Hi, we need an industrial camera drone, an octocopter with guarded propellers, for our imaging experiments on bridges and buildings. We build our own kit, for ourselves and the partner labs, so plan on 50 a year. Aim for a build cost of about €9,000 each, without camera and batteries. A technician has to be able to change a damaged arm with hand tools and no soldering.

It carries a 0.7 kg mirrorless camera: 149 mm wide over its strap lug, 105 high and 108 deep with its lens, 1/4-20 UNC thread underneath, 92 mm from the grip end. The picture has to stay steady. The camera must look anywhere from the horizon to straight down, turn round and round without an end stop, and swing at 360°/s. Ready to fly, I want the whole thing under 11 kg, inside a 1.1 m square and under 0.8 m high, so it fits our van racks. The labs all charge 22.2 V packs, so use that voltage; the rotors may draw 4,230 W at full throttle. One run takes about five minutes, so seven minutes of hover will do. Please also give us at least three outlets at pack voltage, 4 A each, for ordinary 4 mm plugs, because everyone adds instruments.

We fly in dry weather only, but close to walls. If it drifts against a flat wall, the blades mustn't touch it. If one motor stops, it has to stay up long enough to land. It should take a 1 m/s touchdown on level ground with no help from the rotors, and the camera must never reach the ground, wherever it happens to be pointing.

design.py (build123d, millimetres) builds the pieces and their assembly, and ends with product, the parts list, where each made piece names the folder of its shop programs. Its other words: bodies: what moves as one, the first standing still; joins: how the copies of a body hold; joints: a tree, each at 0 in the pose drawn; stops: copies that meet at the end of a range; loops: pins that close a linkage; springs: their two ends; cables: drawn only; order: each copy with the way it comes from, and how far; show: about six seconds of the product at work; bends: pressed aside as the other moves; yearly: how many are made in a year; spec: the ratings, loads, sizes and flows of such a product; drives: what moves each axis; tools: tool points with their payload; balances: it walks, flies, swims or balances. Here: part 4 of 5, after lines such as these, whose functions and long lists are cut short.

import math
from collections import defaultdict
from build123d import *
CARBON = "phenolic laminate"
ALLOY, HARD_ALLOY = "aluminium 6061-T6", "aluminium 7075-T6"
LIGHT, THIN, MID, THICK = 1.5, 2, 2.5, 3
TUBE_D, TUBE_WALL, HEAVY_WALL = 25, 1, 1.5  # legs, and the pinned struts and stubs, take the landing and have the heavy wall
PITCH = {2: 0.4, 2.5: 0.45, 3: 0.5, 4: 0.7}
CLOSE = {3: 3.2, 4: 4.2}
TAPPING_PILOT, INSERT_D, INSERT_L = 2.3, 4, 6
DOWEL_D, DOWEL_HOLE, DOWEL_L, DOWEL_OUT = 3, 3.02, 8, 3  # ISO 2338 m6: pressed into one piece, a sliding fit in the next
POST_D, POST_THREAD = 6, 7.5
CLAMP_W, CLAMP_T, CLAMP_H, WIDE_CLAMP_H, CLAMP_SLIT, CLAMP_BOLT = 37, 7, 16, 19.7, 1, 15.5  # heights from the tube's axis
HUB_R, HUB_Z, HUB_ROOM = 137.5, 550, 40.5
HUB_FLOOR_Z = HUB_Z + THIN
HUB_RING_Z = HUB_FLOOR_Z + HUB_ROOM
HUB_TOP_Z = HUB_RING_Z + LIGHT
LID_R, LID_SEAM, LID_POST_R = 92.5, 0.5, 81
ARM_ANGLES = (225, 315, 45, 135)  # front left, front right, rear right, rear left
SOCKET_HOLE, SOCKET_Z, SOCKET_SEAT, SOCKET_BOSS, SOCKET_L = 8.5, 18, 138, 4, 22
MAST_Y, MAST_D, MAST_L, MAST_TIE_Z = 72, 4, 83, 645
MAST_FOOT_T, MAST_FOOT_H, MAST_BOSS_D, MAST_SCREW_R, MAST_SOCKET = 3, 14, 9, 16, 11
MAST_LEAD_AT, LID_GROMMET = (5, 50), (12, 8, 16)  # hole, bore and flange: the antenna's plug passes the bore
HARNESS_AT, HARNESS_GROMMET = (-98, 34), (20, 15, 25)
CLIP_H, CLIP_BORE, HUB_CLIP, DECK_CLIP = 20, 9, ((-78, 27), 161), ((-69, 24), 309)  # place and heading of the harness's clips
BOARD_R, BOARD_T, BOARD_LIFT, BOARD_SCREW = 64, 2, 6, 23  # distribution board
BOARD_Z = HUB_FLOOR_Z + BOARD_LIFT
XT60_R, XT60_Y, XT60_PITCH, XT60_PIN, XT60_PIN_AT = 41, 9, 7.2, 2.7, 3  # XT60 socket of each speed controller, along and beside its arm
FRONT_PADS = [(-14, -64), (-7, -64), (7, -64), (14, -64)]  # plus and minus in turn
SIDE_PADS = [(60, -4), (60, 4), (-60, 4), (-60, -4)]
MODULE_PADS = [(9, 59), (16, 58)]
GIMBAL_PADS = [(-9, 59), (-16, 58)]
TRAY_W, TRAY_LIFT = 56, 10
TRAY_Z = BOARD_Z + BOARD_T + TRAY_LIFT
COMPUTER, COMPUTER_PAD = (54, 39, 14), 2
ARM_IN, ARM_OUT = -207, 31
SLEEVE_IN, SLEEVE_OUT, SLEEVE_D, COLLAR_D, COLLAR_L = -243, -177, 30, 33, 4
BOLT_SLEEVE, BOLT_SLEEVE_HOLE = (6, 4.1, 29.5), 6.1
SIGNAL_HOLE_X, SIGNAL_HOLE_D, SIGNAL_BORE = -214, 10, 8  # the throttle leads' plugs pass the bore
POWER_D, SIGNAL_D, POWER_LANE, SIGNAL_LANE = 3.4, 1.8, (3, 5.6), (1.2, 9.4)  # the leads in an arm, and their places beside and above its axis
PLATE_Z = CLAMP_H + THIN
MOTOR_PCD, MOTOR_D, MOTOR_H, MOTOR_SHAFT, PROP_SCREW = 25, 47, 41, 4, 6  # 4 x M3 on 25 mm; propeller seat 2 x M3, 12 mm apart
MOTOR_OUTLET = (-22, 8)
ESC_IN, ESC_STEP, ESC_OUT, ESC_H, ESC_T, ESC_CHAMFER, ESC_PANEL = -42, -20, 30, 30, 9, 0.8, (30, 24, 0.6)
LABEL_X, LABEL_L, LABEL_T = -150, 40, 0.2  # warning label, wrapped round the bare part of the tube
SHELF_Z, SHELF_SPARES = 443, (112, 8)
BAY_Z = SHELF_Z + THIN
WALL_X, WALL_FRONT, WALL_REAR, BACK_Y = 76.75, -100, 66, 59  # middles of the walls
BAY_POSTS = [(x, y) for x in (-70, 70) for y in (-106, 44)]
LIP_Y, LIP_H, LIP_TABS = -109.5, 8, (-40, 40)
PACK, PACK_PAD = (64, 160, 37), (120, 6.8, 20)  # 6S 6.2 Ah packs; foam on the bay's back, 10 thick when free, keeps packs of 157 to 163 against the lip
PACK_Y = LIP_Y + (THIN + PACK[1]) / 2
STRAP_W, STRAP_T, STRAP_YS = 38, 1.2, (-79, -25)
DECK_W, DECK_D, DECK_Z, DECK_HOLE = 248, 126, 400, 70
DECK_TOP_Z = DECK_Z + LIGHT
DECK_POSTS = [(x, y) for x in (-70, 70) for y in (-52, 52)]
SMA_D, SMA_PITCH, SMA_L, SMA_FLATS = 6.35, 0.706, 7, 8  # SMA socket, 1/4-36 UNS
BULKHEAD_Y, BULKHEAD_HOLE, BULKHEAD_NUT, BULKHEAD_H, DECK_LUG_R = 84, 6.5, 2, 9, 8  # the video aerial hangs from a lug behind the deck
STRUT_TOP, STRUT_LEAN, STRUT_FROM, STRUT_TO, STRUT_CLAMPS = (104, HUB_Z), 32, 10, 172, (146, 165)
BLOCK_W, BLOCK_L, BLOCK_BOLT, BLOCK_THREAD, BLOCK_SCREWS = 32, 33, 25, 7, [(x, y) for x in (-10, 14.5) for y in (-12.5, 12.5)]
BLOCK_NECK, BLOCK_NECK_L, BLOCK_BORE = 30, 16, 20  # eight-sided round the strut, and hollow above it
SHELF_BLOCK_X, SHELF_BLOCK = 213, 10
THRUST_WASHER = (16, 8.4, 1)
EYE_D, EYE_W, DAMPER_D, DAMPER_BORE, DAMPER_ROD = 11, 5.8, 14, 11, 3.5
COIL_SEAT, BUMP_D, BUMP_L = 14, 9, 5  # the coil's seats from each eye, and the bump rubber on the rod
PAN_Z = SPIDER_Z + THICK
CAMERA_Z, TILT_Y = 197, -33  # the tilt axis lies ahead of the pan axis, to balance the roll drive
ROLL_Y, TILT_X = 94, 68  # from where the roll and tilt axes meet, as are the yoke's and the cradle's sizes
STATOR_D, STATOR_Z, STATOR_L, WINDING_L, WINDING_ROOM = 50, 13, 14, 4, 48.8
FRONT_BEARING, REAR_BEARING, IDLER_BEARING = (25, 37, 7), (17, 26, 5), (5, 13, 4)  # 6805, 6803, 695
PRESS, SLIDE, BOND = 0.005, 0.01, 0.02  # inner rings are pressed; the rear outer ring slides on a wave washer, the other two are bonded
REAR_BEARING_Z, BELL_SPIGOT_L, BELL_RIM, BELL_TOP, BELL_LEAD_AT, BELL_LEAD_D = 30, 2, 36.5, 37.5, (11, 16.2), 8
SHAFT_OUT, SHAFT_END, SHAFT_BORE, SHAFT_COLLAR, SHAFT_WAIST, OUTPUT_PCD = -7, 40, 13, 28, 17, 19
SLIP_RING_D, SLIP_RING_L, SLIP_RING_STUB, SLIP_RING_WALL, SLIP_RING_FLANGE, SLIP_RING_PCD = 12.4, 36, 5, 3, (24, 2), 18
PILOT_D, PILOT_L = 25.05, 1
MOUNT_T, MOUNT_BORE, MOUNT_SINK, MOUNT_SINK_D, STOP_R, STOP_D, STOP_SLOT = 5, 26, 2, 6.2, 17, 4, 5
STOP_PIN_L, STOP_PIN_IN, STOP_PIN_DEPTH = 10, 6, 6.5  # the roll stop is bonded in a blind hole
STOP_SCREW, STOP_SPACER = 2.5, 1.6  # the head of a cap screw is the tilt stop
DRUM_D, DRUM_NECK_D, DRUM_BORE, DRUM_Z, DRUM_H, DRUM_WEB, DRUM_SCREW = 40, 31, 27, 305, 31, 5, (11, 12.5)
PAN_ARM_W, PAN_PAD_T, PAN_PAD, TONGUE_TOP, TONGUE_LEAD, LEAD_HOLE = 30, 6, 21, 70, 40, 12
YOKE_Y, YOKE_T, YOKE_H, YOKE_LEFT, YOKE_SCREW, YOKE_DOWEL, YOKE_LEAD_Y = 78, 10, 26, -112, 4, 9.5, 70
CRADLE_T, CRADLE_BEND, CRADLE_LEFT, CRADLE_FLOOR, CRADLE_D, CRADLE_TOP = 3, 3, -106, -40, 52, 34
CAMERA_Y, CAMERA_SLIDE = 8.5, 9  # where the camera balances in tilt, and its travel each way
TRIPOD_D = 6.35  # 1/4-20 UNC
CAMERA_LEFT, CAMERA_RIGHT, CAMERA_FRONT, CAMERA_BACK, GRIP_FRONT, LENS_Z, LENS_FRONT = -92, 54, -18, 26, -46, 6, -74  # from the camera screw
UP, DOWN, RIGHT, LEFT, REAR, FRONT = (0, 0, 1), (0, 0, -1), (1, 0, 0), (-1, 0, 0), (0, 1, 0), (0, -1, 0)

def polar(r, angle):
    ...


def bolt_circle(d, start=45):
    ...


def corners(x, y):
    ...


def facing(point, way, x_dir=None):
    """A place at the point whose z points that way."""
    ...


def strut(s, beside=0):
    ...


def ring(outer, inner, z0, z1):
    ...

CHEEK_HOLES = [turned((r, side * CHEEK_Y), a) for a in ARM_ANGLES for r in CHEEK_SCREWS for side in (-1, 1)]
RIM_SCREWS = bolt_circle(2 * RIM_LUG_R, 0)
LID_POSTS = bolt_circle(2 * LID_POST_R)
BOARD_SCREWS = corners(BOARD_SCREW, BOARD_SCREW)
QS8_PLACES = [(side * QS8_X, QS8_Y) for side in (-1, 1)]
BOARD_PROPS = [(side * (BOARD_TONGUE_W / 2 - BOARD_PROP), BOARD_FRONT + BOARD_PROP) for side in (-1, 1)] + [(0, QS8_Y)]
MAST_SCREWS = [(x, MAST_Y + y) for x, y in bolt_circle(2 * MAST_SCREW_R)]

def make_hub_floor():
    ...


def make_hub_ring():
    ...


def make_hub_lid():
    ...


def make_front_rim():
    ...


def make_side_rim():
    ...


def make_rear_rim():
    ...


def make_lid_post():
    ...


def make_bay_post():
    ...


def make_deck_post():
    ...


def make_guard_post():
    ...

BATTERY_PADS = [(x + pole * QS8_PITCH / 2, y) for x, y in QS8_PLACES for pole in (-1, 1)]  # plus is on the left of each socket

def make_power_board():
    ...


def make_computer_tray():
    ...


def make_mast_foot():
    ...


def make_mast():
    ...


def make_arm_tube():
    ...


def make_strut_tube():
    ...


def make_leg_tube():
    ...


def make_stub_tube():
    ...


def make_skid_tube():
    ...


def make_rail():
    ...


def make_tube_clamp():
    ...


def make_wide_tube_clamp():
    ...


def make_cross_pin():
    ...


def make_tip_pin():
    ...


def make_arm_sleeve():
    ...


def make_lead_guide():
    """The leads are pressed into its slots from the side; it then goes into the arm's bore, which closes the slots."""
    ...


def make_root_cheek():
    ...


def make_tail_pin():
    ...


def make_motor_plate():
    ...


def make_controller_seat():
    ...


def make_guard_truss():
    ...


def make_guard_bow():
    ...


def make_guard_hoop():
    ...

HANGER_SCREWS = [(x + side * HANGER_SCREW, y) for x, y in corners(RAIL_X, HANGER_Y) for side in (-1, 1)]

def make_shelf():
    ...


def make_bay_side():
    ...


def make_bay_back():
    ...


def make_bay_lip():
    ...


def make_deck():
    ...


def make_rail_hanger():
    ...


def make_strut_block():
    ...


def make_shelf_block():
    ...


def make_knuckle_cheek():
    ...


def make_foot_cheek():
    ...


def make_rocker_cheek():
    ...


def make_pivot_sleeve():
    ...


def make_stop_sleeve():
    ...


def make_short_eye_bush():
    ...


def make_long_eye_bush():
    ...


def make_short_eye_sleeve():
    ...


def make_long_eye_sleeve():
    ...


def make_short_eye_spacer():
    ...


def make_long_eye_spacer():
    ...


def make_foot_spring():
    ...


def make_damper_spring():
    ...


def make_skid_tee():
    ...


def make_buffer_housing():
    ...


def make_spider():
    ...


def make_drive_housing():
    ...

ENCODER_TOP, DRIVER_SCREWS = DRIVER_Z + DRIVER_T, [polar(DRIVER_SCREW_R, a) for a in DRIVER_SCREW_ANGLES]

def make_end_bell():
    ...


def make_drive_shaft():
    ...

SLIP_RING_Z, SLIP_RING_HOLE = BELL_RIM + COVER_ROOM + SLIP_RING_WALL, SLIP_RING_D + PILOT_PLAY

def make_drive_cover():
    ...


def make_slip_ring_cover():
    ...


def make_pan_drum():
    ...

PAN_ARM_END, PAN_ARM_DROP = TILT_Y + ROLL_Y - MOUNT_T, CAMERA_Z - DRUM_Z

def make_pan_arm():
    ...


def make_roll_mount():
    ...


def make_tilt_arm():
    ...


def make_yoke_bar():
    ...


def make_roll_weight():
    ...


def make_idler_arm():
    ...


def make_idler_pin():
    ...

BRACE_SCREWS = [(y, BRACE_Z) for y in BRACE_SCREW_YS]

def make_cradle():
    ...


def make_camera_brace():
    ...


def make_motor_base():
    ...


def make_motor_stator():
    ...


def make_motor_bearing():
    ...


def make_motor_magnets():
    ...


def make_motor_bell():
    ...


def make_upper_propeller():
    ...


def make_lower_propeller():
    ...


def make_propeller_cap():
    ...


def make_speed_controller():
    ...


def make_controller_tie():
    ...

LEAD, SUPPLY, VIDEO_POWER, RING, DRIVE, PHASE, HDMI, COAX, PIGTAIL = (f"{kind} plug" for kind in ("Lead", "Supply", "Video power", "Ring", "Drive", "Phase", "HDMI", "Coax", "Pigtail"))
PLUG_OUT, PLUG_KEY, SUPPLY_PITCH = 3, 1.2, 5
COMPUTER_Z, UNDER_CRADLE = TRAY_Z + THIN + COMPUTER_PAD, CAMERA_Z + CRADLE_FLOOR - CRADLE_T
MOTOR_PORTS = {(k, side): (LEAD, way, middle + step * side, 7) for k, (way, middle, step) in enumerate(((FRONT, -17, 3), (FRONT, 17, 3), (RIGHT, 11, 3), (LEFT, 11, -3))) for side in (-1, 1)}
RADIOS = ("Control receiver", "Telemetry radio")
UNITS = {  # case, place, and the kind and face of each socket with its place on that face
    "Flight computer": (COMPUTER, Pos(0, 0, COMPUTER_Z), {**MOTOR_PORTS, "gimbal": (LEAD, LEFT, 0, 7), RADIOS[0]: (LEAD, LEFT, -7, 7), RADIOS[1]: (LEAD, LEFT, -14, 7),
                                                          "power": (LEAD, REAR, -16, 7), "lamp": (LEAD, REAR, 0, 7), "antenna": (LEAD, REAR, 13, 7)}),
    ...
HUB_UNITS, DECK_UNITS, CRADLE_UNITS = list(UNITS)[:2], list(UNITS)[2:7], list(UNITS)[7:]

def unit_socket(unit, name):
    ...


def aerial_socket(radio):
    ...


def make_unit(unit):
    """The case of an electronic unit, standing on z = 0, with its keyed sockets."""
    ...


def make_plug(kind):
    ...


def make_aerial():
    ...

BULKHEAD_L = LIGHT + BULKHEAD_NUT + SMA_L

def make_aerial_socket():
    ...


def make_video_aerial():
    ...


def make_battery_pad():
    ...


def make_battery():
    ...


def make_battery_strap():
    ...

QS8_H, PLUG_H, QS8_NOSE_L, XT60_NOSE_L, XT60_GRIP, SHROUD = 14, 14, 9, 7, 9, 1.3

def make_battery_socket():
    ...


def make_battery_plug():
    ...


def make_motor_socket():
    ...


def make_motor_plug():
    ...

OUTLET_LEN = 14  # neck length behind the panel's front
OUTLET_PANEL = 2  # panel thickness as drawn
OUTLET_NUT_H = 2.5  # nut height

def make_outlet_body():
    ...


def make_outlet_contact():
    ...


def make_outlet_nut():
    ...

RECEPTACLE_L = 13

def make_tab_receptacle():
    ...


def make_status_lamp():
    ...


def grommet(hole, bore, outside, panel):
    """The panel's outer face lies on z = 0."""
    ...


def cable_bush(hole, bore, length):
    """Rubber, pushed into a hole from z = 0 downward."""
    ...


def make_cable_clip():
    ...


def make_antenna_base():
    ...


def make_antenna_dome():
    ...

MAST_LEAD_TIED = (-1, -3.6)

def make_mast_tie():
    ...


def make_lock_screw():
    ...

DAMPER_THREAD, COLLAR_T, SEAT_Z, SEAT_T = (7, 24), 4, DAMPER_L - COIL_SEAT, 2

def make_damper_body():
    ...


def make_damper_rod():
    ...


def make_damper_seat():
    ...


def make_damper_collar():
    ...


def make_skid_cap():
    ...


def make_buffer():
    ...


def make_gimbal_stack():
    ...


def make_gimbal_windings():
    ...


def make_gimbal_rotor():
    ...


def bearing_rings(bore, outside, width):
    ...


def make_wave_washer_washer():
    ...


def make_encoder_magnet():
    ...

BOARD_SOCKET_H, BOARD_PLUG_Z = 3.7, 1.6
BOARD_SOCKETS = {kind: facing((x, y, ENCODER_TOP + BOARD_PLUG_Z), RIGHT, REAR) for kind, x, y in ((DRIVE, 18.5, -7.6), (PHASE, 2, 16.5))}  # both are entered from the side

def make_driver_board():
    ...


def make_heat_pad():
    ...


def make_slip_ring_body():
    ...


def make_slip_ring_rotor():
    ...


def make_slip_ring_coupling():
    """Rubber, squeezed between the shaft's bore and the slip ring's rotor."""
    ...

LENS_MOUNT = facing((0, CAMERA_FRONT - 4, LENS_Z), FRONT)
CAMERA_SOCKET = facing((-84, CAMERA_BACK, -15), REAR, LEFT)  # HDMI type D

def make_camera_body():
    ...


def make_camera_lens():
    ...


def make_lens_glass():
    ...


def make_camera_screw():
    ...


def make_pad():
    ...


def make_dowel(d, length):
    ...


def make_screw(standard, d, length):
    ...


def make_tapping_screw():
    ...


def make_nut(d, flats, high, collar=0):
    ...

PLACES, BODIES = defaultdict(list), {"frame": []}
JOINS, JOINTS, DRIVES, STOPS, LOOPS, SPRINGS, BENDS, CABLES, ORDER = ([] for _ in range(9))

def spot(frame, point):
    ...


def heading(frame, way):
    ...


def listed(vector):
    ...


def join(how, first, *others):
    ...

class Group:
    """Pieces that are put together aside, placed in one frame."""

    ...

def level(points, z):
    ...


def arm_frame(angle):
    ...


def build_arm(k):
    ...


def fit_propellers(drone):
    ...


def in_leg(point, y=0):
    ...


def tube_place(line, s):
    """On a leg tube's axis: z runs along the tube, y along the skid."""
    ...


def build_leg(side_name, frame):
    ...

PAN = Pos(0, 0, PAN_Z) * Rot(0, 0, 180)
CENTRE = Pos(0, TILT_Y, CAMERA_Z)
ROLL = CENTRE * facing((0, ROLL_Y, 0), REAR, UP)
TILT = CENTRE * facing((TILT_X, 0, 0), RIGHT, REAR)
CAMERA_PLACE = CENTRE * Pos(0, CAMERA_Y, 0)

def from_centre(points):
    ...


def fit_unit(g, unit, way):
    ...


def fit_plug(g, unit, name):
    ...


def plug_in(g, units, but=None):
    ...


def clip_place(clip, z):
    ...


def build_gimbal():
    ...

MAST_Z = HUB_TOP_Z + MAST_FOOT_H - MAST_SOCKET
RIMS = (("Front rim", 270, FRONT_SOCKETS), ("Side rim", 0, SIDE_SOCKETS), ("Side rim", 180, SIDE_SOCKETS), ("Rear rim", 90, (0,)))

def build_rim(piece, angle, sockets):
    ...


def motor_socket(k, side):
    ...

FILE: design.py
def build_hub():
    g = Group("hub")
    floor = g.put("Hub floor", (0, 0, HUB_Z))
    g.put("Grommet", (*HARNESS_AT, HUB_FLOOR_Z), UP)
    g.put_all("Lid post", level(LID_POSTS, HUB_FLOOR_Z), UP)
    g.screw("Screw M3x8", level(LID_POSTS, HUB_Z), DOWN)
    g.put_all("Board spacer", level(BOARD_SCREWS + BOARD_PROPS, HUB_FLOOR_Z), UP)
    b = Group("board")
    board = b.put("Power board", (0, 0, BOARD_Z))
    g.sockets = b.put_all("Battery socket", level(QS8_PLACES, BOARD_Z), DOWN)
    outputs = b.put_all("Motor socket", [motor_socket(*port) for port in MOTOR_PORTS], UP)
    join("solder", board, *g.sockets, *outputs)
    g.take(b, UP)
    g.bolt("Screw M3x16", "Lock nut M3", level(BOARD_PROPS, HUB_Z), DOWN, BOARD_Z + BOARD_T - HUB_Z)
    g.put_all("Tray standoff", level(BOARD_SCREWS, BOARD_Z + BOARD_T), UP)
    g.screw("Screw M3x14", level(BOARD_SCREWS, HUB_Z), DOWN)
    tray = g.put("Computer tray", (0, 0, TRAY_Z), UP)
    g.screw("Screw M3x6", level(BOARD_SCREWS, TRAY_Z + THIN), UP)
    pads = g.put_all("Damping pad", level(corners(19, 12), TRAY_Z + THIN), UP)
    join("glue", tray, *pads)  # the pads stick on both faces
    join("glue", fit_unit(g, HUB_UNITS[0], UP), *pads)
    join("glue", floor, *[fit_unit(g, unit, UP) for unit in HUB_UNITS[1:]], g.put("Cable clip", clip_place(HUB_CLIP, HUB_FLOOR_Z), UP))  # foam tape
    for k in range(4):
        g.take(build_arm(k), UP)
    g.screw("Screw M3x8", level(CHEEK_HOLES, HUB_Z), DOWN)
    for piece, angle, sockets in RIMS:
        g.take(build_rim(piece, angle, sockets), UP)
    g.screw("Tapping screw", level(RIM_SCREWS, HUB_Z), DOWN)
    g.blocks = g.put_all("Strut block", [Rot(0, 0, a) * tube_place(strut, 0) * Rot(90, 0, 0) for a in (0, 180)], DOWN)
    g.screw("Screw M3x8", [(side * (STRUT_TOP[0] + x), y, HUB_FLOOR_Z) for side in (-1, 1) for x, y in BLOCK_SCREWS], UP)
    for port, output in zip(MOTOR_PORTS, outputs):
        place = motor_socket(*port)
        join("press", output, g.put("Motor plug", place, tuple(heading(place, DOWN)), travel=XT60_NOSE_L + 1))  # held by its sprung contacts, pulled by hand
    plug_in(g, HUB_UNITS, but="antenna")
    return g


def build_lid():
    g = Group("lid")
    g.put("Hub lid", (0, 0, HUB_RING_Z))
    g.put("Lid grommet", (*MAST_LEAD_AT, HUB_TOP_Z), UP)
    foot = g.put("Mast foot", (0, MAST_Y, HUB_TOP_Z), UP)
    g.bolt("Screw M3x10", "Lock nut M3", level(MAST_SCREWS, HUB_TOP_Z + MAST_FOOT_T), UP, MAST_FOOT_T + LIGHT)
    mast = g.put("Mast", (0, MAST_Y, MAST_Z), UP)
    antenna = g.step([g.copy(piece, (0, MAST_Y, MAST_Z + MAST_L)) for piece in ("Antenna base", "Antenna dome")], UP)
    join("glue", mast, foot, antenna[0])
    join("tie", g.put("Mast tie", (0, MAST_Y, MAST_TIE_Z), in_place="tied"), mast)
    return g


def build_drone():
    g = Group("drone")
    g.take(build_gimbal())
    d = Group("deck")
    deck = d.put("Deck", (0, 0, DECK_Z))
    d.put_all("Deck post", level(DECK_POSTS, DECK_TOP_Z), UP)
    d.screw("Screw M3x8", level(DECK_POSTS, DECK_Z), DOWN)
    d.put("Aerial socket", (0, BULKHEAD_Y, DECK_TOP_Z), UP)
    d.screw("Aerial nut", [(0, BULKHEAD_Y, DECK_Z)], DOWN)
    g.take(d, UP)
    g.screw("Screw M3x8", level(HANGER_SCREWS, DECK_TOP_Z), UP)
    join("glue", deck, *[fit_unit(g, unit, UP) for unit in DECK_UNITS], g.put("Cable clip", clip_place(DECK_CLIP, DECK_TOP_Z), UP))  # foam tape
    plug_in(g, DECK_UNITS)
    for radio, aerial in zip(RADIOS, ("Control aerial", "Telemetry aerial")):
        g.put(aerial, UNITS[radio][1] * aerial_socket(radio), REAR)
    g.put("Video aerial", (0, BULKHEAD_Y, DECK_TOP_Z - BULKHEAD_L), path=[[0, 0, -SMA_L], [0, 200, 0]])
    s = Group("shelf")
    shelf = s.put("Shelf", (0, 0, SHELF_Z))
    join("glue", shelf, s.put("Bay lip", Pos(0, LIP_Y, BAY_Z) * Rot(90, 0, 0), UP))
    s.put_all("Bay post", level(BAY_POSTS, BAY_Z), UP)
    s.screw("Screw M3x8", level(BAY_POSTS, SHELF_Z), DOWN)
    g.take(s, UP)
    g.screw("Screw M3x8", level(DECK_POSTS, BAY_Z), UP)
    back = g.put("Bay back", Pos(0, BACK_Y, BAY_Z) * Rot(90, 0, 0), UP)
    join("glue", shelf, back, *[g.put("Bay side", facing((side * WALL_X, 0, BAY_Z), RIGHT, REAR), UP) for side in (-1, 1)])
    join("glue", back, g.put("Battery pad", (0, BACK_Y - THIN / 2, BAY_Z + 2), FRONT, travel=60))  # self-adhesive
    hub = build_hub()
    g.take(hub, UP)
    g.screw("Screw M3x8", level(BAY_POSTS, HUB_FLOOR_Z), UP)
    for name, angle, block in zip(("right", "left"), (0, 180), hub.blocks):
        frame = Rot(0, 0, angle)
        limb = build_leg(name, frame)
        g.take(limb, tuple(heading(frame * tube_place(strut, 0), UP)))
        join("glue", block, limb.strut)  # the cross bolt alone would let it fret; a leg is changed at its knuckle, a strut with its block
        g.screw("Screw M3x8", [spot(frame, (SHELF_BLOCK_X, 0, BAY_Z))], UP, travel=30)
        g.bolt("Bolt M3x35", "Lock nut M3", [spot(frame, in_leg(strut(BLOCK_BOLT))) + Vector(0, -BLOCK_NECK / 2, 0)], FRONT, BLOCK_NECK)
    g.put("Hub ring", (0, 0, HUB_RING_Z), UP)
    g.screw("Screw M3x8", level(CHEEK_HOLES, HUB_TOP_Z), UP)
    g.screw("Tapping screw", level(RIM_SCREWS, HUB_TOP_Z), UP)
    fit_plug(g, "Flight computer", "antenna")  # with the lid held off on the lead's loop
    g.take(build_lid(), UP)
    g.screw("Screw M3x8", level(LID_POSTS, HUB_TOP_Z), UP)
    packs = [g.put("Battery", (side * PACK[0] / 2, PACK_Y, BAY_Z), path=[[0, 0, LIP_H + 1], [0, -250, 0]]) for side in (-1, 1)]
    for y in STRAP_YS:
        join("tie", g.put("Battery strap", (0, y, BAY_Z), in_place="threaded"), *packs, shelf)
    for place, inlet in zip(level(QS8_PLACES, BOARD_Z - QS8_H), hub.sockets):
        join("press", inlet, g.put("Battery plug", place, path=[[0, 0, -20], [0, -200, 0]]))  # held by its sprung contacts, pulled by hand
    lens = CAMERA_PLACE * LENS_MOUNT
    camera = g.step([g.copy("Camera body", CAMERA_PLACE, "cradle"), g.copy("Camera lens", lens, "cradle"), g.copy("Lens glass", lens, "cradle")], path=[[0, 0, 2], [0, -200, 0]])
    g.screw("Camera screw", from_centre([(0, CAMERA_Y, CRADLE_FLOOR - CRADLE_T)]), DOWN, "cradle", travel=40)
    g.plug(HDMI, camera[0], CAMERA_PLACE * CAMERA_SOCKET, "cradle")
    b = Group("brace", CAMERA_PLACE, "cradle")
    brace = b.put("Camera brace", (0, 0, 0))
    join("press", brace, *b.screw("Brass insert", [(CRADLE_LEFT + CRADLE_T, y, z) for y, z in BRACE_SCREWS], LEFT))  # knurled, melted in
    g.take(b, FRONT, travel=100)
    g.screw("Screw M3x8", from_centre((CRADLE_LEFT, CAMERA_Y + y, z) for y, z in BRACE_SCREWS), LEFT, "cradle", travel=30)
    fit_propellers(g)
    ORDER.extend(g.steps)


# ================================================================ cables
CABLE_BEND = 3.3  # bend radius, in diameters
RED, BLACK_LEAD, WHITE = "#b3261c plastic", "black rubber", "white plastic"
PHASE_D, AUX_D, GIMBAL_D, DATA_D, BATTERY_D = 2.5, 2.2, 2.2, 3, 6.3  # signal, gimbal and data leads have two to four cores
RING_D = 4.5  # twelve cores
SIGNAL_LOW_Z, SIGNAL_LOOP_Z, ESC_LEAD_Y, PHASE_PITCH = 17, 22, 22, 7  # the throttle leads lie low under the hub's ring, and rise in its notch
SERVICE_LOOP = [(16, 112), (38, 112), (38, 38)]  # of the antenna's lead, so that the lid lifts 150 mm
PIGTAIL_TURNS = [(-102, 30, 414.5), (-66, 68, 414.5), (-34, 68, 414.5)]  # over the receiver's aerial
HARNESS_R, HARNESS_LANES = 2.8, (68, 140, 356, 212, 284)  # five leads round the bundle's middle
HARNESS_LOOP = [(-100, 50, 512), (-114, 58, 486), (-98, 60, 456), (-98, 60, DECK_TOP_Z + CLIP_H)]
VIDEO_FEED_LOOP = [(66, -72, 412), (56, -70, 380), (49, -20, 380), (49, 10, 410)]
GIMBAL_FEED_TURNS, RADIO_LEAD_TURNS, RADIO_LEAD_Z = ((-34, 61, 573), (-28, 48, 572)), ((-35, 9), (-41, -2)), DECK_TOP_Z + 26
PAD_Z = BOARD_Z + BOARD_T
WIRING_Z, LOGIC_Z = HUB_FLOOR_Z + SOCKET_Z, COMPUTER_Z + COMPUTER[2] / 2  # the hub's two wiring levels


def run(points, frame=Location(), body="frame"):
    return [(body, spot(frame, p)) for p in points]


def lay(d, finish, route):
    """A cable along straight runs, with a bend at each corner."""
    marks = [(*route[0], route[1][1] - route[0][1])]
    for (_, a), (body, b), (_, c) in zip(route, route[1:], route[2:]):
        u, v = (b - a).normalized(), (c - b).normalized()
        half, r = math.radians(u.get_angle(v)) / 2, CABLE_BEND * d
        if half < 0.005:
            marks.append((body, b, u))
        else:
            t, crown = r * math.tan(half), (v - u).normalized() * (r / math.cos(half) - r)
            marks += [(body, b - u * t, u), *[(body, b + crown, u + v)] * (half > 0.4), (body, b + v * t, v)]
    marks.append((*route[-1], route[-1][1] - route[-2][1]))
    marks = [mark for mark, after in zip(marks, marks[1:]) if (after[1] - mark[1]).length > 0.3] + marks[-1:]
    CABLES.append({"d": d, "finish": finish, "through": [[body, listed(p), listed(way.normalized())] for body, p, way in marks]})


def in_bundle(middle, lane):
    """A lead that keeps its place, that many degrees round, beside a bundle's middle."""
    ways = [(b - a).normalized() for a, b in zip(middle, middle[1:])]
    beside = Vector(0, 0, HARNESS_R).rotate(Axis((0, 0, 0), ways[0]), lane)
    points = [middle[0] + beside]
    for corner, u, v in zip(middle[1:], ways, ways[1:] + ways[-1:]):
        beside -= u * (beside.dot(u + v) / u.dot(u + v))
        points.append(corner + beside)
        beside -= v * beside.dot(v)
    return run(points)


def from_plug(place, body, straight=0, pole=0):
    """The start of a lead: its plug, and a point that far straight out of it."""
    x = pole * SUPPLY_PITCH / 2
    return run([(x, 0, PLUG_OUT)] + [(x, 0, PLUG_OUT + straight)] * (straight > 0), place, body)


def plugged(unit, name, straight=0, pole=0):
    return from_plug(UNITS[unit][1] * unit_socket(unit, name), "cradle" if unit in CRADLE_UNITS else "frame", straight, pole)


def rise(pad, z=WIRING_Z):
    return run([(*pad, PAD_Z), (*pad, z)])


def wire_arm(k):
    arm, hub = arm_frame(ARM_ANGLES[k]), Rot(0, 0, ARM_ANGLES[k])
    esc_y, turn_x = CLAMP_W / 2 + ESC_T - 2, ARM_OUT + 13
    for side in (-1, 1):
        for finish, pole in ((RED, -1), (BLACK_LEAD, 1)):
            start = run([(pole * XT60_PITCH / 2, 0, -out) for out in (XT60_GRIP, XT60_GRIP + 18)], motor_socket(k, side))
            inside = [(SLEEVE_IN - 8, POWER_LANE[0]), (ARM_OUT - 20, POWER_LANE[0]), (turn_x, 3), (turn_x, esc_y), (ESC_OUT, esc_y)]
            lay(POWER_D, finish, start + run([(x, side * y, -pole * POWER_LANE[1]) for x, y in inside], arm))
        y, z = side * SIGNAL_LANE[0], SIGNAL_LANE[1]
        port = MOTOR_PORTS[k, side][2]
        lay(SIGNAL_D, WHITE if side > 0 else RED, plugged("Flight computer", (k, side), 26 - abs(port))
            + run([(LID_POST_R - 10, side * 5, LOGIC_Z), (LID_POST_R + 12, side * 5, LOGIC_Z + 3)], hub)
            + run([(SLEEVE_IN - 2, y, SIGNAL_LOW_Z), (SIGNAL_HOLE_X - 17, y, SIGNAL_LOW_Z), (SIGNAL_HOLE_X - 9, y, SIGNAL_LOOP_Z), (SIGNAL_HOLE_X, y, SIGNAL_LOOP_Z), (SIGNAL_HOLE_X, y, z),
                   (turn_x - 2, y, z), (turn_x - 2, side * ESC_LEAD_Y, z + 2), (ESC_OUT, side * ESC_LEAD_Y, z + 2)], arm))
        for phase in (-1, 0, 1):
            x, start, end = ESC_IN - 21 - PHASE_PITCH * phase, (ESC_LEAD_Y, PHASE_PITCH * phase), (-4 * phase, PLATE_Z + MOTOR_OUTLET[1])
            lay(PHASE_D, BLACK_LEAD, run([(ESC_IN, *start), (x, *start), (x, *end), (MOTOR_OUTLET[0], *end)], arm * Rot(90 - 90 * side, 0, 0)))


def wire_hub():
    computer, tab, lamp = "Flight computer", SOCKET_SEAT - OUTLET_LEN - RECEPTACLE_L, SOCKET_SEAT - SOCKET_L
    outlets = [angle + a for _, angle, sockets in RIMS[:3] for a in sockets]
    for n, (pad, angle) in enumerate(zip(FRONT_PADS + SIDE_PADS, outlets)):
        lay(AUX_D, (RED, BLACK_LEAD)[n % 2], rise(pad) + run([(*polar(r, angle), WIRING_Z) for r in (tab - 14, tab)]))
    for finish, pad, pole in zip((RED, BLACK_LEAD), MODULE_PADS, (-1, 1)):
        lay(AUX_D, finish, rise(pad, WIRING_Z + 5) + plugged("Power module", "in", 8, pole)[::-1])
    lay(DATA_D, BLACK_LEAD, plugged("Power module", "out", 15) + plugged(computer, "power"))
    lay(DATA_D, BLACK_LEAD, plugged(computer, "lamp", 64) + run([(0, lamp - 8, WIRING_Z), (0, lamp, WIRING_Z)]))
    top, tied = MAST_Z + MAST_L, (MAST_LEAD_TIED[0], MAST_Y + MAST_LEAD_TIED[1])
    down_mast = [(5, MAST_Y - 22, top), (5, MAST_Y - 22, top - 6), (13, MAST_Y - 14, top - 17), (*tied, MAST_TIE_Z + 8), (*tied, MAST_TIE_Z - 8), (9, MAST_Y - 12, HUB_TOP_Z + 26),
                 (*MAST_LEAD_AT, HUB_TOP_Z + 12)]
    lay(DATA_D, BLACK_LEAD, run(down_mast + level([MAST_LEAD_AT, *SERVICE_LOOP], LOGIC_Z)) + plugged(computer, "antenna", 15)[::-1])
    pack_top, plug, pack_end = BAY_Z + PACK[2], BOARD_Z - QS8_H - PLUG_H, PACK_Y + PACK[1] / 2 - 15
    level_run = (pack_top + plug) / 2
    for finish, (x, y) in zip((RED, BLACK_LEAD) * 2, BATTERY_PADS):
        lay(BATTERY_D, finish, run([(x, pack_end, pack_top), (x, pack_end, level_run), (x, y, level_run), (x, y, plug)]))


def wire_deck():
    controller, computer, ring_top = "Gimbal controller", "Flight computer", PAN_Z + SLIP_RING_Z + SLIP_RING_FLANGE[1]
    hanging = [Vector(*p) for p in ((*HARNESS_AT, HUB_FLOOR_Z + CLIP_H), (*HARNESS_AT, HUB_Z - 14), *HARNESS_LOOP)]
    middle = [spot(clip_place(HUB_CLIP, HUB_FLOOR_Z), (-9, 0, CLIP_H)), *hanging, spot(clip_place(DECK_CLIP, DECK_TOP_Z), (18, 0, CLIP_H))]
    leads = [(AUX_D, rise(pad, turn[2]) + run([turn]), plugged(controller, "in", 18, pole)) for pad, turn, pole in zip(GIMBAL_PADS, GIMBAL_FEED_TURNS, (-1, 1))]
    leads += [(DATA_D, plugged(computer, "gimbal", 29), plugged(controller, "bus", 18))]
    leads += [(DATA_D, plugged(computer, radio, out), plugged(radio, "out", RADIO_LEAD_Z - DECK_TOP_Z - 13) + run([(*turn, RADIO_LEAD_Z)]))
              for radio, out, turn in zip(RADIOS, (26, 33), RADIO_LEAD_TURNS)]
    for (d, start, end), lane in zip(leads, HARNESS_LANES):
        lay(d, BLACK_LEAD, start + in_bundle(middle, lane) + end[::-1])
    lay(AUX_D, RED, plugged(controller, "video", 7.5) + run(VIDEO_FEED_LOOP) + plugged("Video regulator", "in", 12)[::-1])
    lay(AUX_D, BLACK_LEAD, plugged("Video regulator", "out", 12) + plugged("Video transmitter", "power", 19)[::-1])
    lay(RING_D, BLACK_LEAD, plugged(controller, "slip ring", 33) + run([(0, 0, ring_top)]))
    video = plugged("Video transmitter", "video", 13)
    lay(SIGNAL_D, BLACK_LEAD, run([(-4, 0, ring_top), (-4, 0, video[0][1].Z)]) + video[::-1])
    lay(SIGNAL_D, BLACK_LEAD, plugged("Video transmitter", "aerial") + run(PIGTAIL_TURNS + [(x, BULKHEAD_Y, DECK_TOP_Z + BULKHEAD_H) for x in (-20, -SMA_FLATS)]))
    lay(GIMBAL_D, BLACK_LEAD, plugged(controller, "pan", 10) + from_plug(PAN * BOARD_SOCKETS[DRIVE], "frame", 28)[::-1])  # slack for the buffers' sway


def wire_gimbal():
    """Four leads leave the slip ring side by side: to the roll drive, the tilt drive, the inertial sensor and the video converter."""
    lanes, flat = [(k - 1.5) * (GIMBAL_D + 0.1) for k in range(4)], ENCODER_TOP + 2.9
    under, side_gap, down = DRUM_Z - PAN_PAD_T - 10, CAMERA_RIGHT + 1.6, PAN_ARM_END - 17
    for k, lane in enumerate(lanes):
        route = run([(lane, 0, PAN_Z + SLIP_RING_Z - SLIP_RING_L - SLIP_RING_STUB), (lane, 0, under), (lane, PAN_PAD + 1, under), (lane, down, CAMERA_Z + TONGUE_TOP - 8),
                     (lane, down, CAMERA_Z + TONGUE_LEAD)], body="pan arm") + run([(TONGUE_LEAD, lane, flat)], ROLL, "pan arm")
        if k == 0:
            lay(GIMBAL_D, BLACK_LEAD, route + from_plug(ROLL * BOARD_SOCKETS[DRIVE], "pan arm", 5)[::-1])
            continue
        tier, front = lane - lanes[2], YOKE_Y - ROLL_Y - 6.5
        route += run([(0, lane, flat)], ROLL, "pan arm") + run([(tier, 0, SHAFT_OUT - 4), (tier, 0, front), (tier, 40, front)], ROLL, "yoke")
        route += run([(YOKE_LEAD_Y, tier, -18), (YOKE_LEAD_Y, tier, flat)], TILT, "yoke")
        if k == 1:
            lay(GIMBAL_D, BLACK_LEAD, route + run([(55, tier, flat)], TILT, "yoke") + from_plug(TILT * BOARD_SOCKETS[DRIVE], "yoke", 15)[::-1])
            continue
        z, end = tier - GIMBAL_D / 2, plugged(CRADLE_UNITS[k - 2], ("in", "video")[k - 2])
        x, low, back = end[0][1].X, end[0][1].Z - CAMERA_Z, CAMERA_Y + CAMERA_BACK + 3 + z
        route += run([(0, tier, flat)], TILT, "yoke") + run([(TILT_X, 0, z), (side_gap, 0, z), (side_gap, back, z), (side_gap, back, low), (x, back, low)], CENTRE, "cradle")
        lay(GIMBAL_D, BLACK_LEAD, route + end)
    lay(GIMBAL_D, BLACK_LEAD, plugged("Inertial sensor", "out") + plugged("Video converter", "power"))
    hdmi = from_plug(CAMERA_PLACE * CAMERA_SOCKET, "cradle", 10)
    lay(DATA_D, BLACK_LEAD, hdmi + plugged("Video converter", "camera", hdmi[1][1].Y - plugged("Video converter", "camera")[0][1].Y)[::-1])
    for frame, body in ((PAN, "frame"), (ROLL, "pan arm"), (TILT, "yoke")):
        phases = from_plug(frame * BOARD_SOCKETS[PHASE], body, 7.5)
        lay(GIMBAL_D, RED, phases + [(body, phases[1][1] - heading(frame, UP) * (ENCODER_TOP + BOARD_PLUG_Z - STATOR_Z - STATOR_L - WINDING_L))])


def wire_drone():
    for k in range(4):
        wire_arm(k)
    wire_hub()
    wire_deck()
    wire_gimbal()


SCREWS = {f"Screw M{d}x{length}": ("ISO7380", d, length) for d, lengths in ((2.5, (8,)), (3, (6, 8, 10, 12, 14, 16, 18)), (4, (8, 16))) for length in lengths}
SCREWS |= {f"Bolt M{d}x{length}": ("ISO4762", d, length) for d, length in ((3, 35), (3, 45), (3, 50), (4, 50))}
SCREWS |= {"Screw M2x5": ("ISO4762", 2, 5), "Screw M2x10": ("ISO4762", 2, 10), "Tilt stop screw": ("ISO4762", STOP_SCREW, 5)}


def copies(piece, shape=None):
    shape = make_screw(*SCREWS[piece]) if shape is None else shape
    return [place * shape for place in PLACES[piece]]


if __name__ == "__main__":
    build_drone()
    wire_drone()
    front_bearing, rear_bearing, idler_bearing = (bearing_rings(*sizes) for sizes in (FRONT_BEARING, REAR_BEARING, IDLER_BEARING))
    assembly = Compound(children=[
        *copies("Hub floor", make_hub_floor()),  # Hub floor
        *copies("Hub ring", make_hub_ring()),  # Hub ring
        *copies("Hub lid", make_hub_lid()),  # Hub lid
        *copies("Front rim", make_front_rim()),  # Front rim
        *copies("Side rim", make_side_rim()),  # Side rim
        *copies("Rear rim", make_rear_rim()),  # Rear rim
        *copies("Lid post", make_lid_post()),  # Lid post
        *copies("Bay post", make_bay_post()),  # Bay post
        *copies("Deck post", make_deck_post()),  # Deck post
        *copies("Guard post", make_guard_post()),  # Guard post
        *copies("Power board", make_power_board()),  # Power board
        *copies("Computer tray", make_computer_tray()),  # Computer tray
        *copies("Mast foot", make_mast_foot()),  # Mast foot
        *copies("Mast", make_mast()),  # Mast
        *copies("Arm tube", make_arm_tube()),  # Arm tube
        *copies("Strut tube", make_strut_tube()),  # Strut tube
        *copies("Leg tube", make_leg_tube()),  # Leg tube
        *copies("Stub tube", make_stub_tube()),  # Stub tube
        *copies("Skid tube", make_skid_tube()),  # Skid tube
        *copies("Rail", make_rail()),  # Rail
        *copies("Tube clamp", make_tube_clamp()),  # Tube clamp
        *copies("Wide tube clamp", make_wide_tube_clamp()),  # Wide tube clamp
        *copies("Cross pin", make_cross_pin()),  # Cross pin
        *copies("Tip pin", make_tip_pin()),  # Tip pin
        *copies("Arm sleeve", make_arm_sleeve()),  # Arm sleeve
        *copies("Lead guide", make_lead_guide()),  # Lead guide
        *copies("Root cheek", make_root_cheek()),  # Root cheek
        *copies("Tail pin", make_tail_pin()),  # Tail pin
        *copies("Motor plate", make_motor_plate()),  # Motor plate
        *copies("Controller seat", make_controller_seat()),  # Controller seat
        *copies("Guard truss", make_guard_truss()),  # Guard truss
        *copies("Guard bow", make_guard_bow()),  # Guard bow
        *copies("Guard hoop", make_guard_hoop()),  # Guard hoop
        *copies("Shelf", make_shelf()),  # Shelf
        *copies("Bay side", make_bay_side()),  # Bay side
        *copies("Bay back", make_bay_back()),  # Bay back
        *copies("Bay lip", make_bay_lip()),  # Bay lip
        *copies("Deck", make_deck()),  # Deck
        *copies("Rail hanger", make_rail_hanger()),  # Rail hanger
        *copies("Strut block", make_strut_block()),  # Strut block
        *copies("Shelf block", make_shelf_block()),  # Shelf block
        *copies("Knuckle cheek", make_knuckle_cheek()),  # Knuckle cheek
        *copies("Foot cheek", make_foot_cheek()),  # Foot cheek
        *copies("Rocker cheek", make_rocker_cheek()),  # Rocker cheek
        *copies("Pivot sleeve", make_pivot_sleeve()),  # Pivot sleeve
        *copies("Stop sleeve", make_stop_sleeve()),  # Stop sleeve
        *copies("Short eye bush", make_short_eye_bush()),  # Short eye bush
        *copies("Long eye bush", make_long_eye_bush()),  # Long eye bush
        *copies("Short eye sleeve", make_short_eye_sleeve()),  # Short eye sleeve
        *copies("Long eye sleeve", make_long_eye_sleeve()),  # Long eye sleeve
        *copies("Short eye spacer", make_short_eye_spacer()),  # Short eye spacer
        *copies("Long eye spacer", make_long_eye_spacer()),  # Long eye spacer
        *copies("Foot spring", make_foot_spring()),  # Foot spring
        *copies("Damper spring", make_damper_spring()),  # Damper spring
        *copies("Skid tee", make_skid_tee()),  # Skid tee
        *copies("Buffer housing", make_buffer_housing()),  # Buffer housing
        *copies("Spider", make_spider()),  # Spider
        *copies("Drive housing", make_drive_housing()),  # Drive housing
        *copies("End bell", make_end_bell()),  # End bell
        *copies("Drive shaft", make_drive_shaft()),  # Drive shaft
        *copies("Drive cover", make_drive_cover()),  # Drive cover
        *copies("Slip ring cover", make_slip_ring_cover()),  # Slip ring cover
        *copies("Pan drum", make_pan_drum()),  # Pan drum
        *copies("Pan arm", make_pan_arm()),  # Pan arm
        *copies("Roll mount", make_roll_mount()),  # Roll mount
        *copies("Tilt arm", make_tilt_arm()),  # Tilt arm
        *copies("Yoke bar", make_yoke_bar()),  # Yoke bar
        *copies("Roll weight", make_roll_weight()),  # Roll weight
        *copies("Idler arm", make_idler_arm()),  # Idler arm
        *copies("Idler pin", make_idler_pin()),  # Idler pin
        *copies("Cradle", make_cradle()),  # Cradle
        *copies("Camera brace", make_camera_brace()),  # Camera brace
        *copies("Motor base", make_motor_base()),  # Motor base
        *copies("Motor stator", make_motor_stator()),  # Motor stator
        *copies("Motor bearing", make_motor_bearing()),  # Motor bearing
        *copies("Motor magnets", make_motor_magnets()),  # Motor magnets
        *copies("Motor bell", make_motor_bell()),  # Motor bell
        *copies("Upper propeller", make_upper_propeller()),  # Upper propeller
        *copies("Lower propeller", make_lower_propeller()),  # Lower propeller
        *copies("Propeller cap", make_propeller_cap()),  # Propeller cap
        *copies("Speed controller", make_speed_controller()),  # Speed controller
        *copies("Controller tie", make_controller_tie()),  # Controller tie
        *copies("Bolt sleeve", ring(*BOLT_SLEEVE[:2], 0, BOLT_SLEEVE[2])),  # Bolt sleeve
        *copies("Flight computer", make_unit("Flight computer")),  # Flight computer
        *copies("Damping pad", make_pad()),  # Damping pad
        *copies("Control receiver", make_unit("Control receiver")),  # Control receiver
        *copies("Telemetry radio", make_unit("Telemetry radio")),  # Telemetry radio
        *copies("Control aerial", make_aerial()),  # Control aerial
        *copies("Telemetry aerial", make_aerial()),  # Telemetry aerial
        *copies("Video aerial", make_video_aerial()),  # Video aerial
        *copies("Aerial socket", make_aerial_socket()),  # Aerial socket
        *copies("Aerial nut", make_nut(SMA_D, SMA_FLATS, BULKHEAD_NUT)),  # Aerial nut
        *copies("Power module", make_unit("Power module")),  # Power module
        *copies("Gimbal controller", make_unit("Gimbal controller")),  # Gimbal controller
        *copies("Video regulator", make_unit("Video regulator")),  # Video regulator
        *copies("Video transmitter", make_unit("Video transmitter")),  # Video transmitter
        *copies("Inertial sensor", make_unit("Inertial sensor")),  # Inertial sensor
        *copies("Video converter", make_unit("Video converter")),  # Video converter
        *copies("Lead plug", make_plug(LEAD)),  # Lead plug
        *copies("Supply plug", make_plug(SUPPLY)),  # Supply plug
        *copies("Video power plug", make_plug(VIDEO_POWER)),  # Video power plug
        *copies("Ring plug", make_plug(RING)),  # Ring plug
        *copies("Drive plug", make_plug(DRIVE)),  # Drive plug
        *copies("Phase plug", make_plug(PHASE)),  # Phase plug
        *copies("HDMI plug", make_plug(HDMI)),  # HDMI plug
        *copies("Coax plug", make_plug(COAX)),  # Coax plug
        *copies("Pigtail plug", make_plug(PIGTAIL)),  # Pigtail plug
        *copies("Motor socket", make_motor_socket()),  # Motor socket
        *copies("Motor plug", make_motor_plug()),  # Motor plug
        *copies("Battery", make_battery()),  # Battery
        *copies("Battery pad", make_battery_pad()),  # Battery pad
        *copies("Battery strap", make_battery_strap()),  # Battery strap
        *copies("Battery socket", make_battery_socket()),  # Battery socket
        *copies("Battery plug", make_battery_plug()),  # Battery plug
        *copies("Red socket", make_outlet_body()),  # Red socket
        *copies("Black socket", make_outlet_body()),  # Black socket
        *copies("Socket contact", make_outlet_contact()),  # Socket contact
        *copies("Socket nut", make_outlet_nut()),  # Socket nut
        *copies("Tab receptacle", make_tab_receptacle()),  # Tab receptacle
        *copies("Status lamp", make_status_lamp()),  # Status lamp
        *copies("Grommet", grommet(*HARNESS_GROMMET, THIN)),  # Grommet
        *copies("Lid grommet", grommet(*LID_GROMMET, LIGHT)),  # Lid grommet
        *copies("Lead bush", cable_bush(LEAD_HOLE, 9.5, YOKE_T - PILOT_L)),  # Lead bush
        *copies("Signal bush", cable_bush(SIGNAL_HOLE_D, SIGNAL_BORE, 4)),  # Signal bush
        *copies("Phase bush", cable_bush(BELL_LEAD_D, 6, 4)),  # Phase bush
        *copies("Cable clip", make_cable_clip()),  # Cable clip
        *copies("Antenna base", make_antenna_base()),  # Antenna base
        *copies("Antenna dome", make_antenna_dome()),  # Antenna dome
        *copies("Mast tie", make_mast_tie()),  # Mast tie
        *copies("Warning label", ring(TUBE_D + 2 * LABEL_T, TUBE_D + BOND, 0, LABEL_L)),  # Warning label

        *copies("Lock screw", make_lock_screw()),  # Lock screw
        *copies("Trim screw", make_lock_screw()),  # Trim screw
        *copies("Damper body", make_damper_body()),  # Damper body
        *copies("Damper rod", make_damper_rod()),  # Damper rod
        *copies("Damper seat", make_damper_seat()),  # Damper seat
        *copies("Bump rubber", ring(BUMP_D, DAMPER_ROD, -BUMP_L, 0)),  # Bump rubber
        *copies("Damper collar", make_damper_collar()),  # Damper collar
        *copies("Thrust washer", ring(*THRUST_WASHER[:2], 0, THRUST_WASHER[2])),  # Thrust washer
        *copies("Skid cap", make_skid_cap()),  # Skid cap
        *copies("Rubber buffer", make_buffer()),  # Rubber buffer
        *copies("Gimbal stator", make_gimbal_stack()),  # Gimbal stator
        *copies("Gimbal windings", make_gimbal_windings()),  # Gimbal windings
        *copies("Gimbal rotor", make_gimbal_rotor()),  # Gimbal rotor
        *copies("Front bearing inner", front_bearing[0]),  # Front bearing inner
        *copies("Front bearing outer", front_bearing[1]),  # Front bearing outer
        *copies("Rear bearing inner", rear_bearing[0]),  # Rear bearing inner
        *copies("Rear bearing outer", rear_bearing[1]),  # Rear bearing outer
        *copies("Idler bearing inner", idler_bearing[0]),  # Idler bearing inner
        *copies("Idler bearing outer", idler_bearing[1]),  # Idler bearing outer
        *copies("Wave washer", make_wave_washer_washer()),  # Wave washer
        *copies("Encoder magnet", make_encoder_magnet()),  # Encoder magnet
        *copies("Driver board", make_driver_board()),  # Driver board
        *copies("Heat pad", make_heat_pad()),  # Heat pad
        *copies("Slip ring body", make_slip_ring_body()),  # Slip ring body
        *copies("Slip ring rotor", make_slip_ring_rotor()),  # Slip ring rotor
        *copies("Slip ring coupling", make_slip_ring_coupling()),  # Slip ring coupling
        *copies("Camera body", make_camera_body()),  # Camera body
        *copies("Camera lens", make_camera_lens()),  # Camera lens
        *copies("Lens glass", make_lens_glass()),  # Lens glass
        *copies("Camera screw", make_camera_screw()),  # Camera screw
        *copies("Tilt stop screw"),  # Tilt stop screw
        *copies("Stop spacer", ring(POST_D, 2.7, 0, STOP_SPACER)),  # Stop spacer
        *copies("Roll stop pin", make_dowel(STOP_D, STOP_PIN_L)),  # Roll stop pin
        *copies("Dowel", make_dowel(DOWEL_D, DOWEL_L)),  # Dowel
        *copies("Board spacer", ring(POST_D, CLOSE[3], 0, BOARD_LIFT)),  # Board spacer
        *copies("Tray standoff", ring(POST_D, 3, 0, TRAY_LIFT)),  # Tray standoff
        *copies("Brass insert", ring(INSERT_D, 3, -INSERT_L, 0)),  # Brass insert
        *copies("Tapping screw", make_tapping_screw()),  # Tapping screw
        *copies("Lock nut M3", make_nut(3, 5.5, 2.4, 1.6)),  # Lock nut M3
        *copies("Lock nut M4", make_nut(4, 7, 3.2, 1.8)),  # Lock nut M4
        *copies("Lock nut M2.5", make_nut(2.5, 5, 2, 0.75)),  # Lock nut M2.5
        *copies("Screw M2x5"),  # Screw M2x5
        *copies("Screw M2x10"),  # Screw M2x10
        *copies("Screw M2.5x8"),  # Screw M2.5x8
        *copies("Screw M3x6"),  # Screw M3x6
        *copies("Screw M3x8"),  # Screw M3x8
        *copies("Screw M3x10"),  # Screw M3x10
        *copies("Screw M3x12"),  # Screw M3x12
        *copies("Screw M3x14"),  # Screw M3x14
        *copies("Screw M3x16"),  # Screw M3x16
        *copies("Screw M3x18"),  # Screw M3x18
        *copies("Screw M4x8"),  # Screw M4x8
        *copies("Screw M4x16"),  # Screw M4x16
        *copies("Bolt M3x35"),  # Bolt M3x35
        *copies("Bolt M3x45"),  # Bolt M3x45
        *copies("Bolt M3x50"),  # Bolt M3x50
        *copies("Bolt M4x50"),  # Bolt M4x50
    ])

WEAVE, SATIN, OLIVE, BLACK, ANODISED = "#262622 plastic", "#5c5e58 plastic", "#4a4434 plastic", "black plastic", "black anodised"
MOTOR = "brushless outrunner motor 4014, 380 KV, shaft 4, 25.2 V 36 A 900 W"
TORQUE_MOTOR = "frameless torque motor 50 x 14, bore 26, 0.42 N m"
SLIP_RING = "capsule slip ring 12.4 mm, 30 ways of 2 A"
ANTENNA = "satellite receiver with compass, 5 V, CAN"
DAMPER = "oil damper 14 mm, 80 mm between bushed 7 mm eyes, stroke 17, 500 N s/m, with spring seat and bump rubber"
OUTLET = "4 mm panel socket with recessed contact, M8 x 0.75 neck, 24 A, 60 V"
CAMERA = "mirrorless camera with 12 mm lens"


def made(material, finish, *names):
    return {name: {"folder": name.lower().replace(" ", "_"), "material": material, "finish": finish} for name in names}


def bought(name, material, finish, grams, **more):
    return {"bought": name, "material": material, "finish": finish, "grams": grams, **more}


def thread(d, start, end, male=False, pitch=None):
    return {"male": male, "d": d, "pitch": pitch or PITCH[d], "from": list(start), "to": list(end)}


product = {
    "name": "Coaxial X8 camera drone",
    "yearly": 50,
    "pieces": {
        **made(CARBON, WEAVE, "Hub floor", "Computer tray", "Arm tube", "Strut tube", "Leg tube", "Stub tube", "Rail", "Motor plate", "Controller seat",
               "Guard truss", "Guard bow", "Bay side", "Bay back", "Bay lip", "Knuckle cheek", "Foot cheek", "Rocker cheek", "Spider"),
        **made(CARBON, SATIN, "Hub ring", "Hub lid", "Guard hoop", "Shelf", "Deck"),
        **made("PA12", OLIVE, "Front rim", "Side rim", "Rear rim"),
        **made(ALLOY, ANODISED, "Lid post", "Bay post", "Deck post", "Guard post", "Tube clamp", "Wide tube clamp", "Arm sleeve", "Root cheek", "Rail hanger",
               "Strut block", "Shelf block", "Drive housing", "End bell", "Drive cover", "Slip ring cover", "Pan drum", "Pan arm", "Roll mount", "Tilt arm", "Yoke bar", "Idler arm"),
        **made(HARD_ALLOY, ANODISED, "Skid tube", "Mast", "Stop sleeve", "Short eye bush", "Long eye bush", "Short eye sleeve", "Long eye sleeve"),
        **made("FR4", "black plastic", "Power board"),
        **made(ALLOY, "aluminium", "Mast foot"),
        **made("stainless steel 303", "stainless steel", "Pivot sleeve", "Idler pin", "Tail pin", "Tip pin", "Cross pin"),
        **made("stainless steel 303", "blackened steel", "Roll weight"),
        **made("spring steel", "blackened steel", "Damper spring"),
        **made("spring steel", "brass", "Foot spring"),
        **made("PA12", BLACK, "Skid tee", "Buffer housing", "Camera brace", "Lead guide", "Short eye spacer", "Long eye spacer"),
        **made(HARD_ALLOY, "aluminium", "Drive shaft"),
        **made("aluminium 5052-H32", ANODISED, "Cradle"),
        "Motor base": bought(MOTOR, "aluminium 7075", ANODISED, 24, threads=[thread(3, (x, y, 0), (x, y, 7)) for x, y in bolt_circle(MOTOR_PCD, 0)]),
        "Motor stator": bought(MOTOR, "copper on silicon steel", "copper", 88),
        "Motor bearing": bought(MOTOR, "bearing steel", "steel", 1.7),
        "Motor magnets": bought(MOTOR, "neodymium", "nickel", 21),
        "Motor bell": bought(MOTOR, "aluminium and steel", ANODISED, 39, threads=[thread(3, (x, 0, MOTOR_H), (x, 0, MOTOR_H - 6.5)) for x in (-PROP_SCREW, PROP_SCREW)]),
        "Upper propeller": bought("carbon propeller 16 x 5.4, anticlockwise", "carbon fibre", SATIN, 26),
        "Lower propeller": bought("carbon propeller 16 x 5.4, clockwise", "carbon fibre", SATIN, 26),
        "Propeller cap": bought("propeller clamp plate, holes 12 mm apart", "aluminium", ANODISED, 1),
        "Speed controller": bought("brushless speed controller 40 A, 6S, opto", "circuit board in plastic", BLACK, 34),
        "Controller tie": bought("cable tie 3.6 x 200, nylon, 180 N", "PA66", BLACK, 0.8, flexible=True),
        "Bolt sleeve": bought("glass-epoxy insulating sleeve for M4, 6 x 4.1, cut to 29.5", "glass-epoxy", "green plastic", 0.8),
        "Flight computer": bought("flight controller with gyroscopes, accelerometers and barometer, 5 V 3 W", "aluminium", "grey anodised", 45),
        "Damping pad": bought("self-adhesive damping foam pad 10 x 10 x 2", "foam", "grey rubber", 0.1),
        **{radio: bought(name, "ABS", BLACK, grams, threads=[thread(SMA_D, spot(aerial_socket(radio), (0, 0, 0)), spot(aerial_socket(radio), (0, 0, SMA_L)), True, SMA_PITCH)])
           for radio, name, grams in zip(RADIOS, ("radio control receiver 2.4 GHz, 5 V", "telemetry radio 920 MHz, 5 V"), (10, 14))},
        **{name: bought(f"whip aerial {band}, right-angle SMA plug", "copper in plastic", BLACK, 7, threads=[thread(SMA_D, (0, 0, 2), (0, 0, SMA_L), pitch=SMA_PITCH)])
           for name, band in (("Control aerial", "2.4 GHz"), ("Telemetry aerial", "920 MHz"))},
        "Video aerial": bought("circularly polarised aerial 5.8 GHz on a stalk, 88 long, SMA plug", "copper in plastic", BLACK, 8,
                               threads=[thread(SMA_D, (0, 0, 0), (0, 0, SMA_L - 2), pitch=SMA_PITCH)]),
        "Aerial socket": bought("right-angle SMA bulkhead socket, 50 ohm, on a coaxial pigtail", "brass", "brass", 4,
                                threads=[thread(SMA_D, (0, 0, -BULKHEAD_L), (0, 0, 0), True, SMA_PITCH)]),
        "Aerial nut": bought("SMA panel nut 1/4-36 UNS", "brass", "brass", 0.4, threads=[thread(SMA_D, (0, 0, 0), (0, 0, BULKHEAD_NUT), pitch=SMA_PITCH)]),
        "Power module": bought("power module 25.2 V to 5 V 3 A, with fuse and voltage sensing", "aluminium", "grey anodised", 24),
        "Gimbal controller": bought("three-axis gimbal controller, 25.2 V 12 A, CAN, with a 3 A fuse in each outlet and a 5 V 1 A supply", "aluminium", ANODISED, 70),
        "Video regulator": bought("regulator 25.2 V to 12 V 3 A", "aluminium", ANODISED, 20),
        "Video transmitter": bought("video transmitter 5.8 GHz with MMCX aerial socket, 12 V 4 W", "aluminium", ANODISED, 45),
        "Inertial sensor": bought("gimbal inertial sensor, 5 V", "ABS", BLACK, 8),
        "Video converter": bought("HDMI video converter, 5 V 1 W", "ABS", BLACK, 30),
        LEAD: bought("keyed crimp connector, four poles: 5 V 3 A, ground and two signals", "brass in nylon", "white plastic", 0.3),
        SUPPLY: bought("XT30 connector, two poles, 15 A", "brass in nylon", BLACK, 1),
        VIDEO_POWER: bought("keyed crimp connector, two poles, 12 V 3 A", "brass in nylon", BLACK, 0.2),
        RING: bought("keyed crimp connector, twelve poles, 3.5 A a pole", "brass in nylon", BLACK, 0.8),
        DRIVE: bought("low keyed crimp connector, four poles, 3.5 A a pole", "brass in nylon", BLACK, 0.2),
        PHASE: bought("low keyed crimp connector, three poles, 6.5 A a pole", "brass in nylon", BLACK, 0.2),
        HDMI: bought("HDMI plug type D, 19 poles", "brass in nylon", BLACK, 0.5),
        COAX: bought("MCX coaxial plug, 75 ohm", "brass", "brass", 0.5),
        PIGTAIL: bought("MMCX coaxial plug, 50 ohm", "brass", "brass", 0.3),
        "Motor socket": bought("XT60 right-angle board connector, two poles, 30 A, 60 A peak", "brass in nylon", BLACK, 4),
        "Motor plug": bought("XT60 connector, two poles, 30 A, 60 A peak", "brass in nylon", BLACK, 3.5),
        "Tab receptacle": bought("insulated blade receptacle 4.8 x 0.8, 10 A", "brass in nylon", BLACK, 0.4),
        "Battery": bought("lithium polymer battery 6S 22.2 V 6.2 Ah 35 C, with 150 A fuse and protection board", "lithium polymer", OLIVE, 850),
        "Battery pad": bought("self-adhesive soft foam strip 20 x 10, cut to 120", "foam", "black rubber", 1.5),
        "Battery strap": bought("hook-and-loop strap 38 x 400", "fabric", "black rubber", 8),
        "Battery socket": bought("QS8 board connector, two poles, 110 A, 180 A peak", "brass in nylon", BLACK, 18),
        "Battery plug": bought("QS8 anti-spark connector, two poles, 110 A, 180 A peak", "brass in nylon", BLACK, 20),
        **{name: bought(OUTLET, "pa6", finish, 0.61, threads=[thread(8, (0, 0, -OUTLET_LEN), (0, 0, 0), True, 0.75)]) for name, finish in (("Red socket", "#c0392b plastic"), ("Black socket", BLACK))},
        "Socket contact": bought(OUTLET, "brass, nickel-plated", "nickel", 2.17),
        "Socket nut": bought(OUTLET, "brass, nickel-plated", "nickel", 0.77, threads=[thread(8, (0, 0, -OUTLET_PANEL - OUTLET_NUT_H), (0, 0, -OUTLET_PANEL), pitch=0.75)]),
        "Status lamp": bought("8 mm LED status lamp, 5 V", "PC", "clear", 2),
        "Grommet": bought("rubber grommet for a 20 mm hole, 20 x 15, 2 mm panel", "rubber", "black rubber", 2, flexible=True),
        "Lid grommet": bought("rubber grommet for a 12 mm hole, 12 x 8, 1.5 mm panel", "rubber", "black rubber", 0.91, flexible=True),
        "Lead bush": bought("push-in rubber cable bush 12 x 9.5", "rubber", "black rubber", 0.3),
        "Signal bush": bought("push-in rubber cable bush 10 x 8", "rubber", "black rubber", 0.2),
        "Phase bush": bought("slit push-in rubber cable bush 8 x 6", "rubber", "black rubber", 0.1),
        "Cable clip": bought("self-adhesive standoff twist clip, 20 high, for a 9 mm bundle", "PA6", BLACK, 0.8),
        "Antenna base": bought(ANTENNA, "ASA", BLACK, 20),
        "Antenna dome": bought(ANTENNA, "ASA", "white plastic", 18),
        "Mast tie": bought("nylon tie 2.5 mm, drawn tight and cut short", "PA6", BLACK, 0.1, flexible=True),
        "Warning label": bought("self-adhesive label 40 x 78, printed: stand clear while the rotors are armed, pilot keep away from poles", "vinyl", "#e0b000 plastic", 0.8),
        **{name: bought("knurled thumb screw M4 x 10", "aluminium 7075", finish, 2, threads=[thread(4, (0, 0, 0), (0, 0, -10), True)])
           for name, finish in (("Lock screw", "#c0392b paint"), ("Trim screw", ANODISED))},
        "Damper body": bought(DAMPER, "aluminium", ANODISED, 16, threads=[thread(DAMPER_D, *[(0, 0, z) for z in DAMPER_THREAD], True, 1)]),
        "Damper rod": bought(DAMPER, "steel", "brass", 6),
        "Damper seat": bought(DAMPER, "aluminium", ANODISED, 2),
        "Bump rubber": bought(DAMPER, "rubber", "black rubber", 0.3),
        "Damper collar": bought("knurled spring collar M14 x 1", "aluminium", ANODISED, 1.6, threads=[thread(DAMPER_D, (0, 0, -COLLAR_T), (0, 0, 0), pitch=1)]),
        "Thrust washer": bought("plastic washer M8, 8.4 x 16 x 1, thin, nylon", "pa66", "white nylon", 0.166),
        "Skid cap": bought("rubber end cap for 16 mm tube", "rubber", "#3a3a36 plastic", 7),
        "Rubber buffer": bought("hollow silicone gimbal damping ball 17 mm for 9 mm holes, 4.5 N/mm", "silicone", "black rubber", 2, flexible=True),
        "Gimbal stator": bought(TORQUE_MOTOR, "laminated silicon steel", "brass", 69.3),
        "Gimbal windings": bought(TORQUE_MOTOR, "copper, potted", "copper", 43),
        "Gimbal rotor": bought(TORQUE_MOTOR, "steel ring with neodymium magnets", "nickel", 48.8),
        **{f"{place} bearing {part}": {"bought": f"BEARING {size}"} for place, size in (("Front", 6805), ("Rear", 6803), ("Idler", 695)) for part in ("inner", "outer")},
        "Wave washer": bought("wave spring washer for bearing 6000, 25.6 x 21.4 x 0.3, 40 N", "spring steel", "bright steel", 0.365, flexible=True),
        "Encoder magnet": bought("encoder magnet ring 17 x 22 x 2", "neodymium", "nickel", 2.3),
        "Driver board": bought("gimbal motor driver board with 14-bit magnetic encoder, 25.2 V, 6 A a phase, CAN", "FR4", "green plastic", 4),
        "Heat pad": bought("insulating silicone gap pad 12 x 8 x 0.5", "silicone", "grey rubber", 0.1),
        "Slip ring body": bought(SLIP_RING, "PC", BLACK, 10),
        "Slip ring rotor": bought(SLIP_RING, "PC", BLACK, 3),
        "Slip ring coupling": bought("rubber sleeve 13 x 8 x 4", "rubber", "black rubber", 0.4),
        "Camera body": bought(CAMERA, "magnesium", "#1c1c1a paint", 560, threads=[thread(TRIPOD_D, (0, 0, CRADLE_FLOOR), (0, 0, CRADLE_FLOOR + 6), pitch=1.27)]),
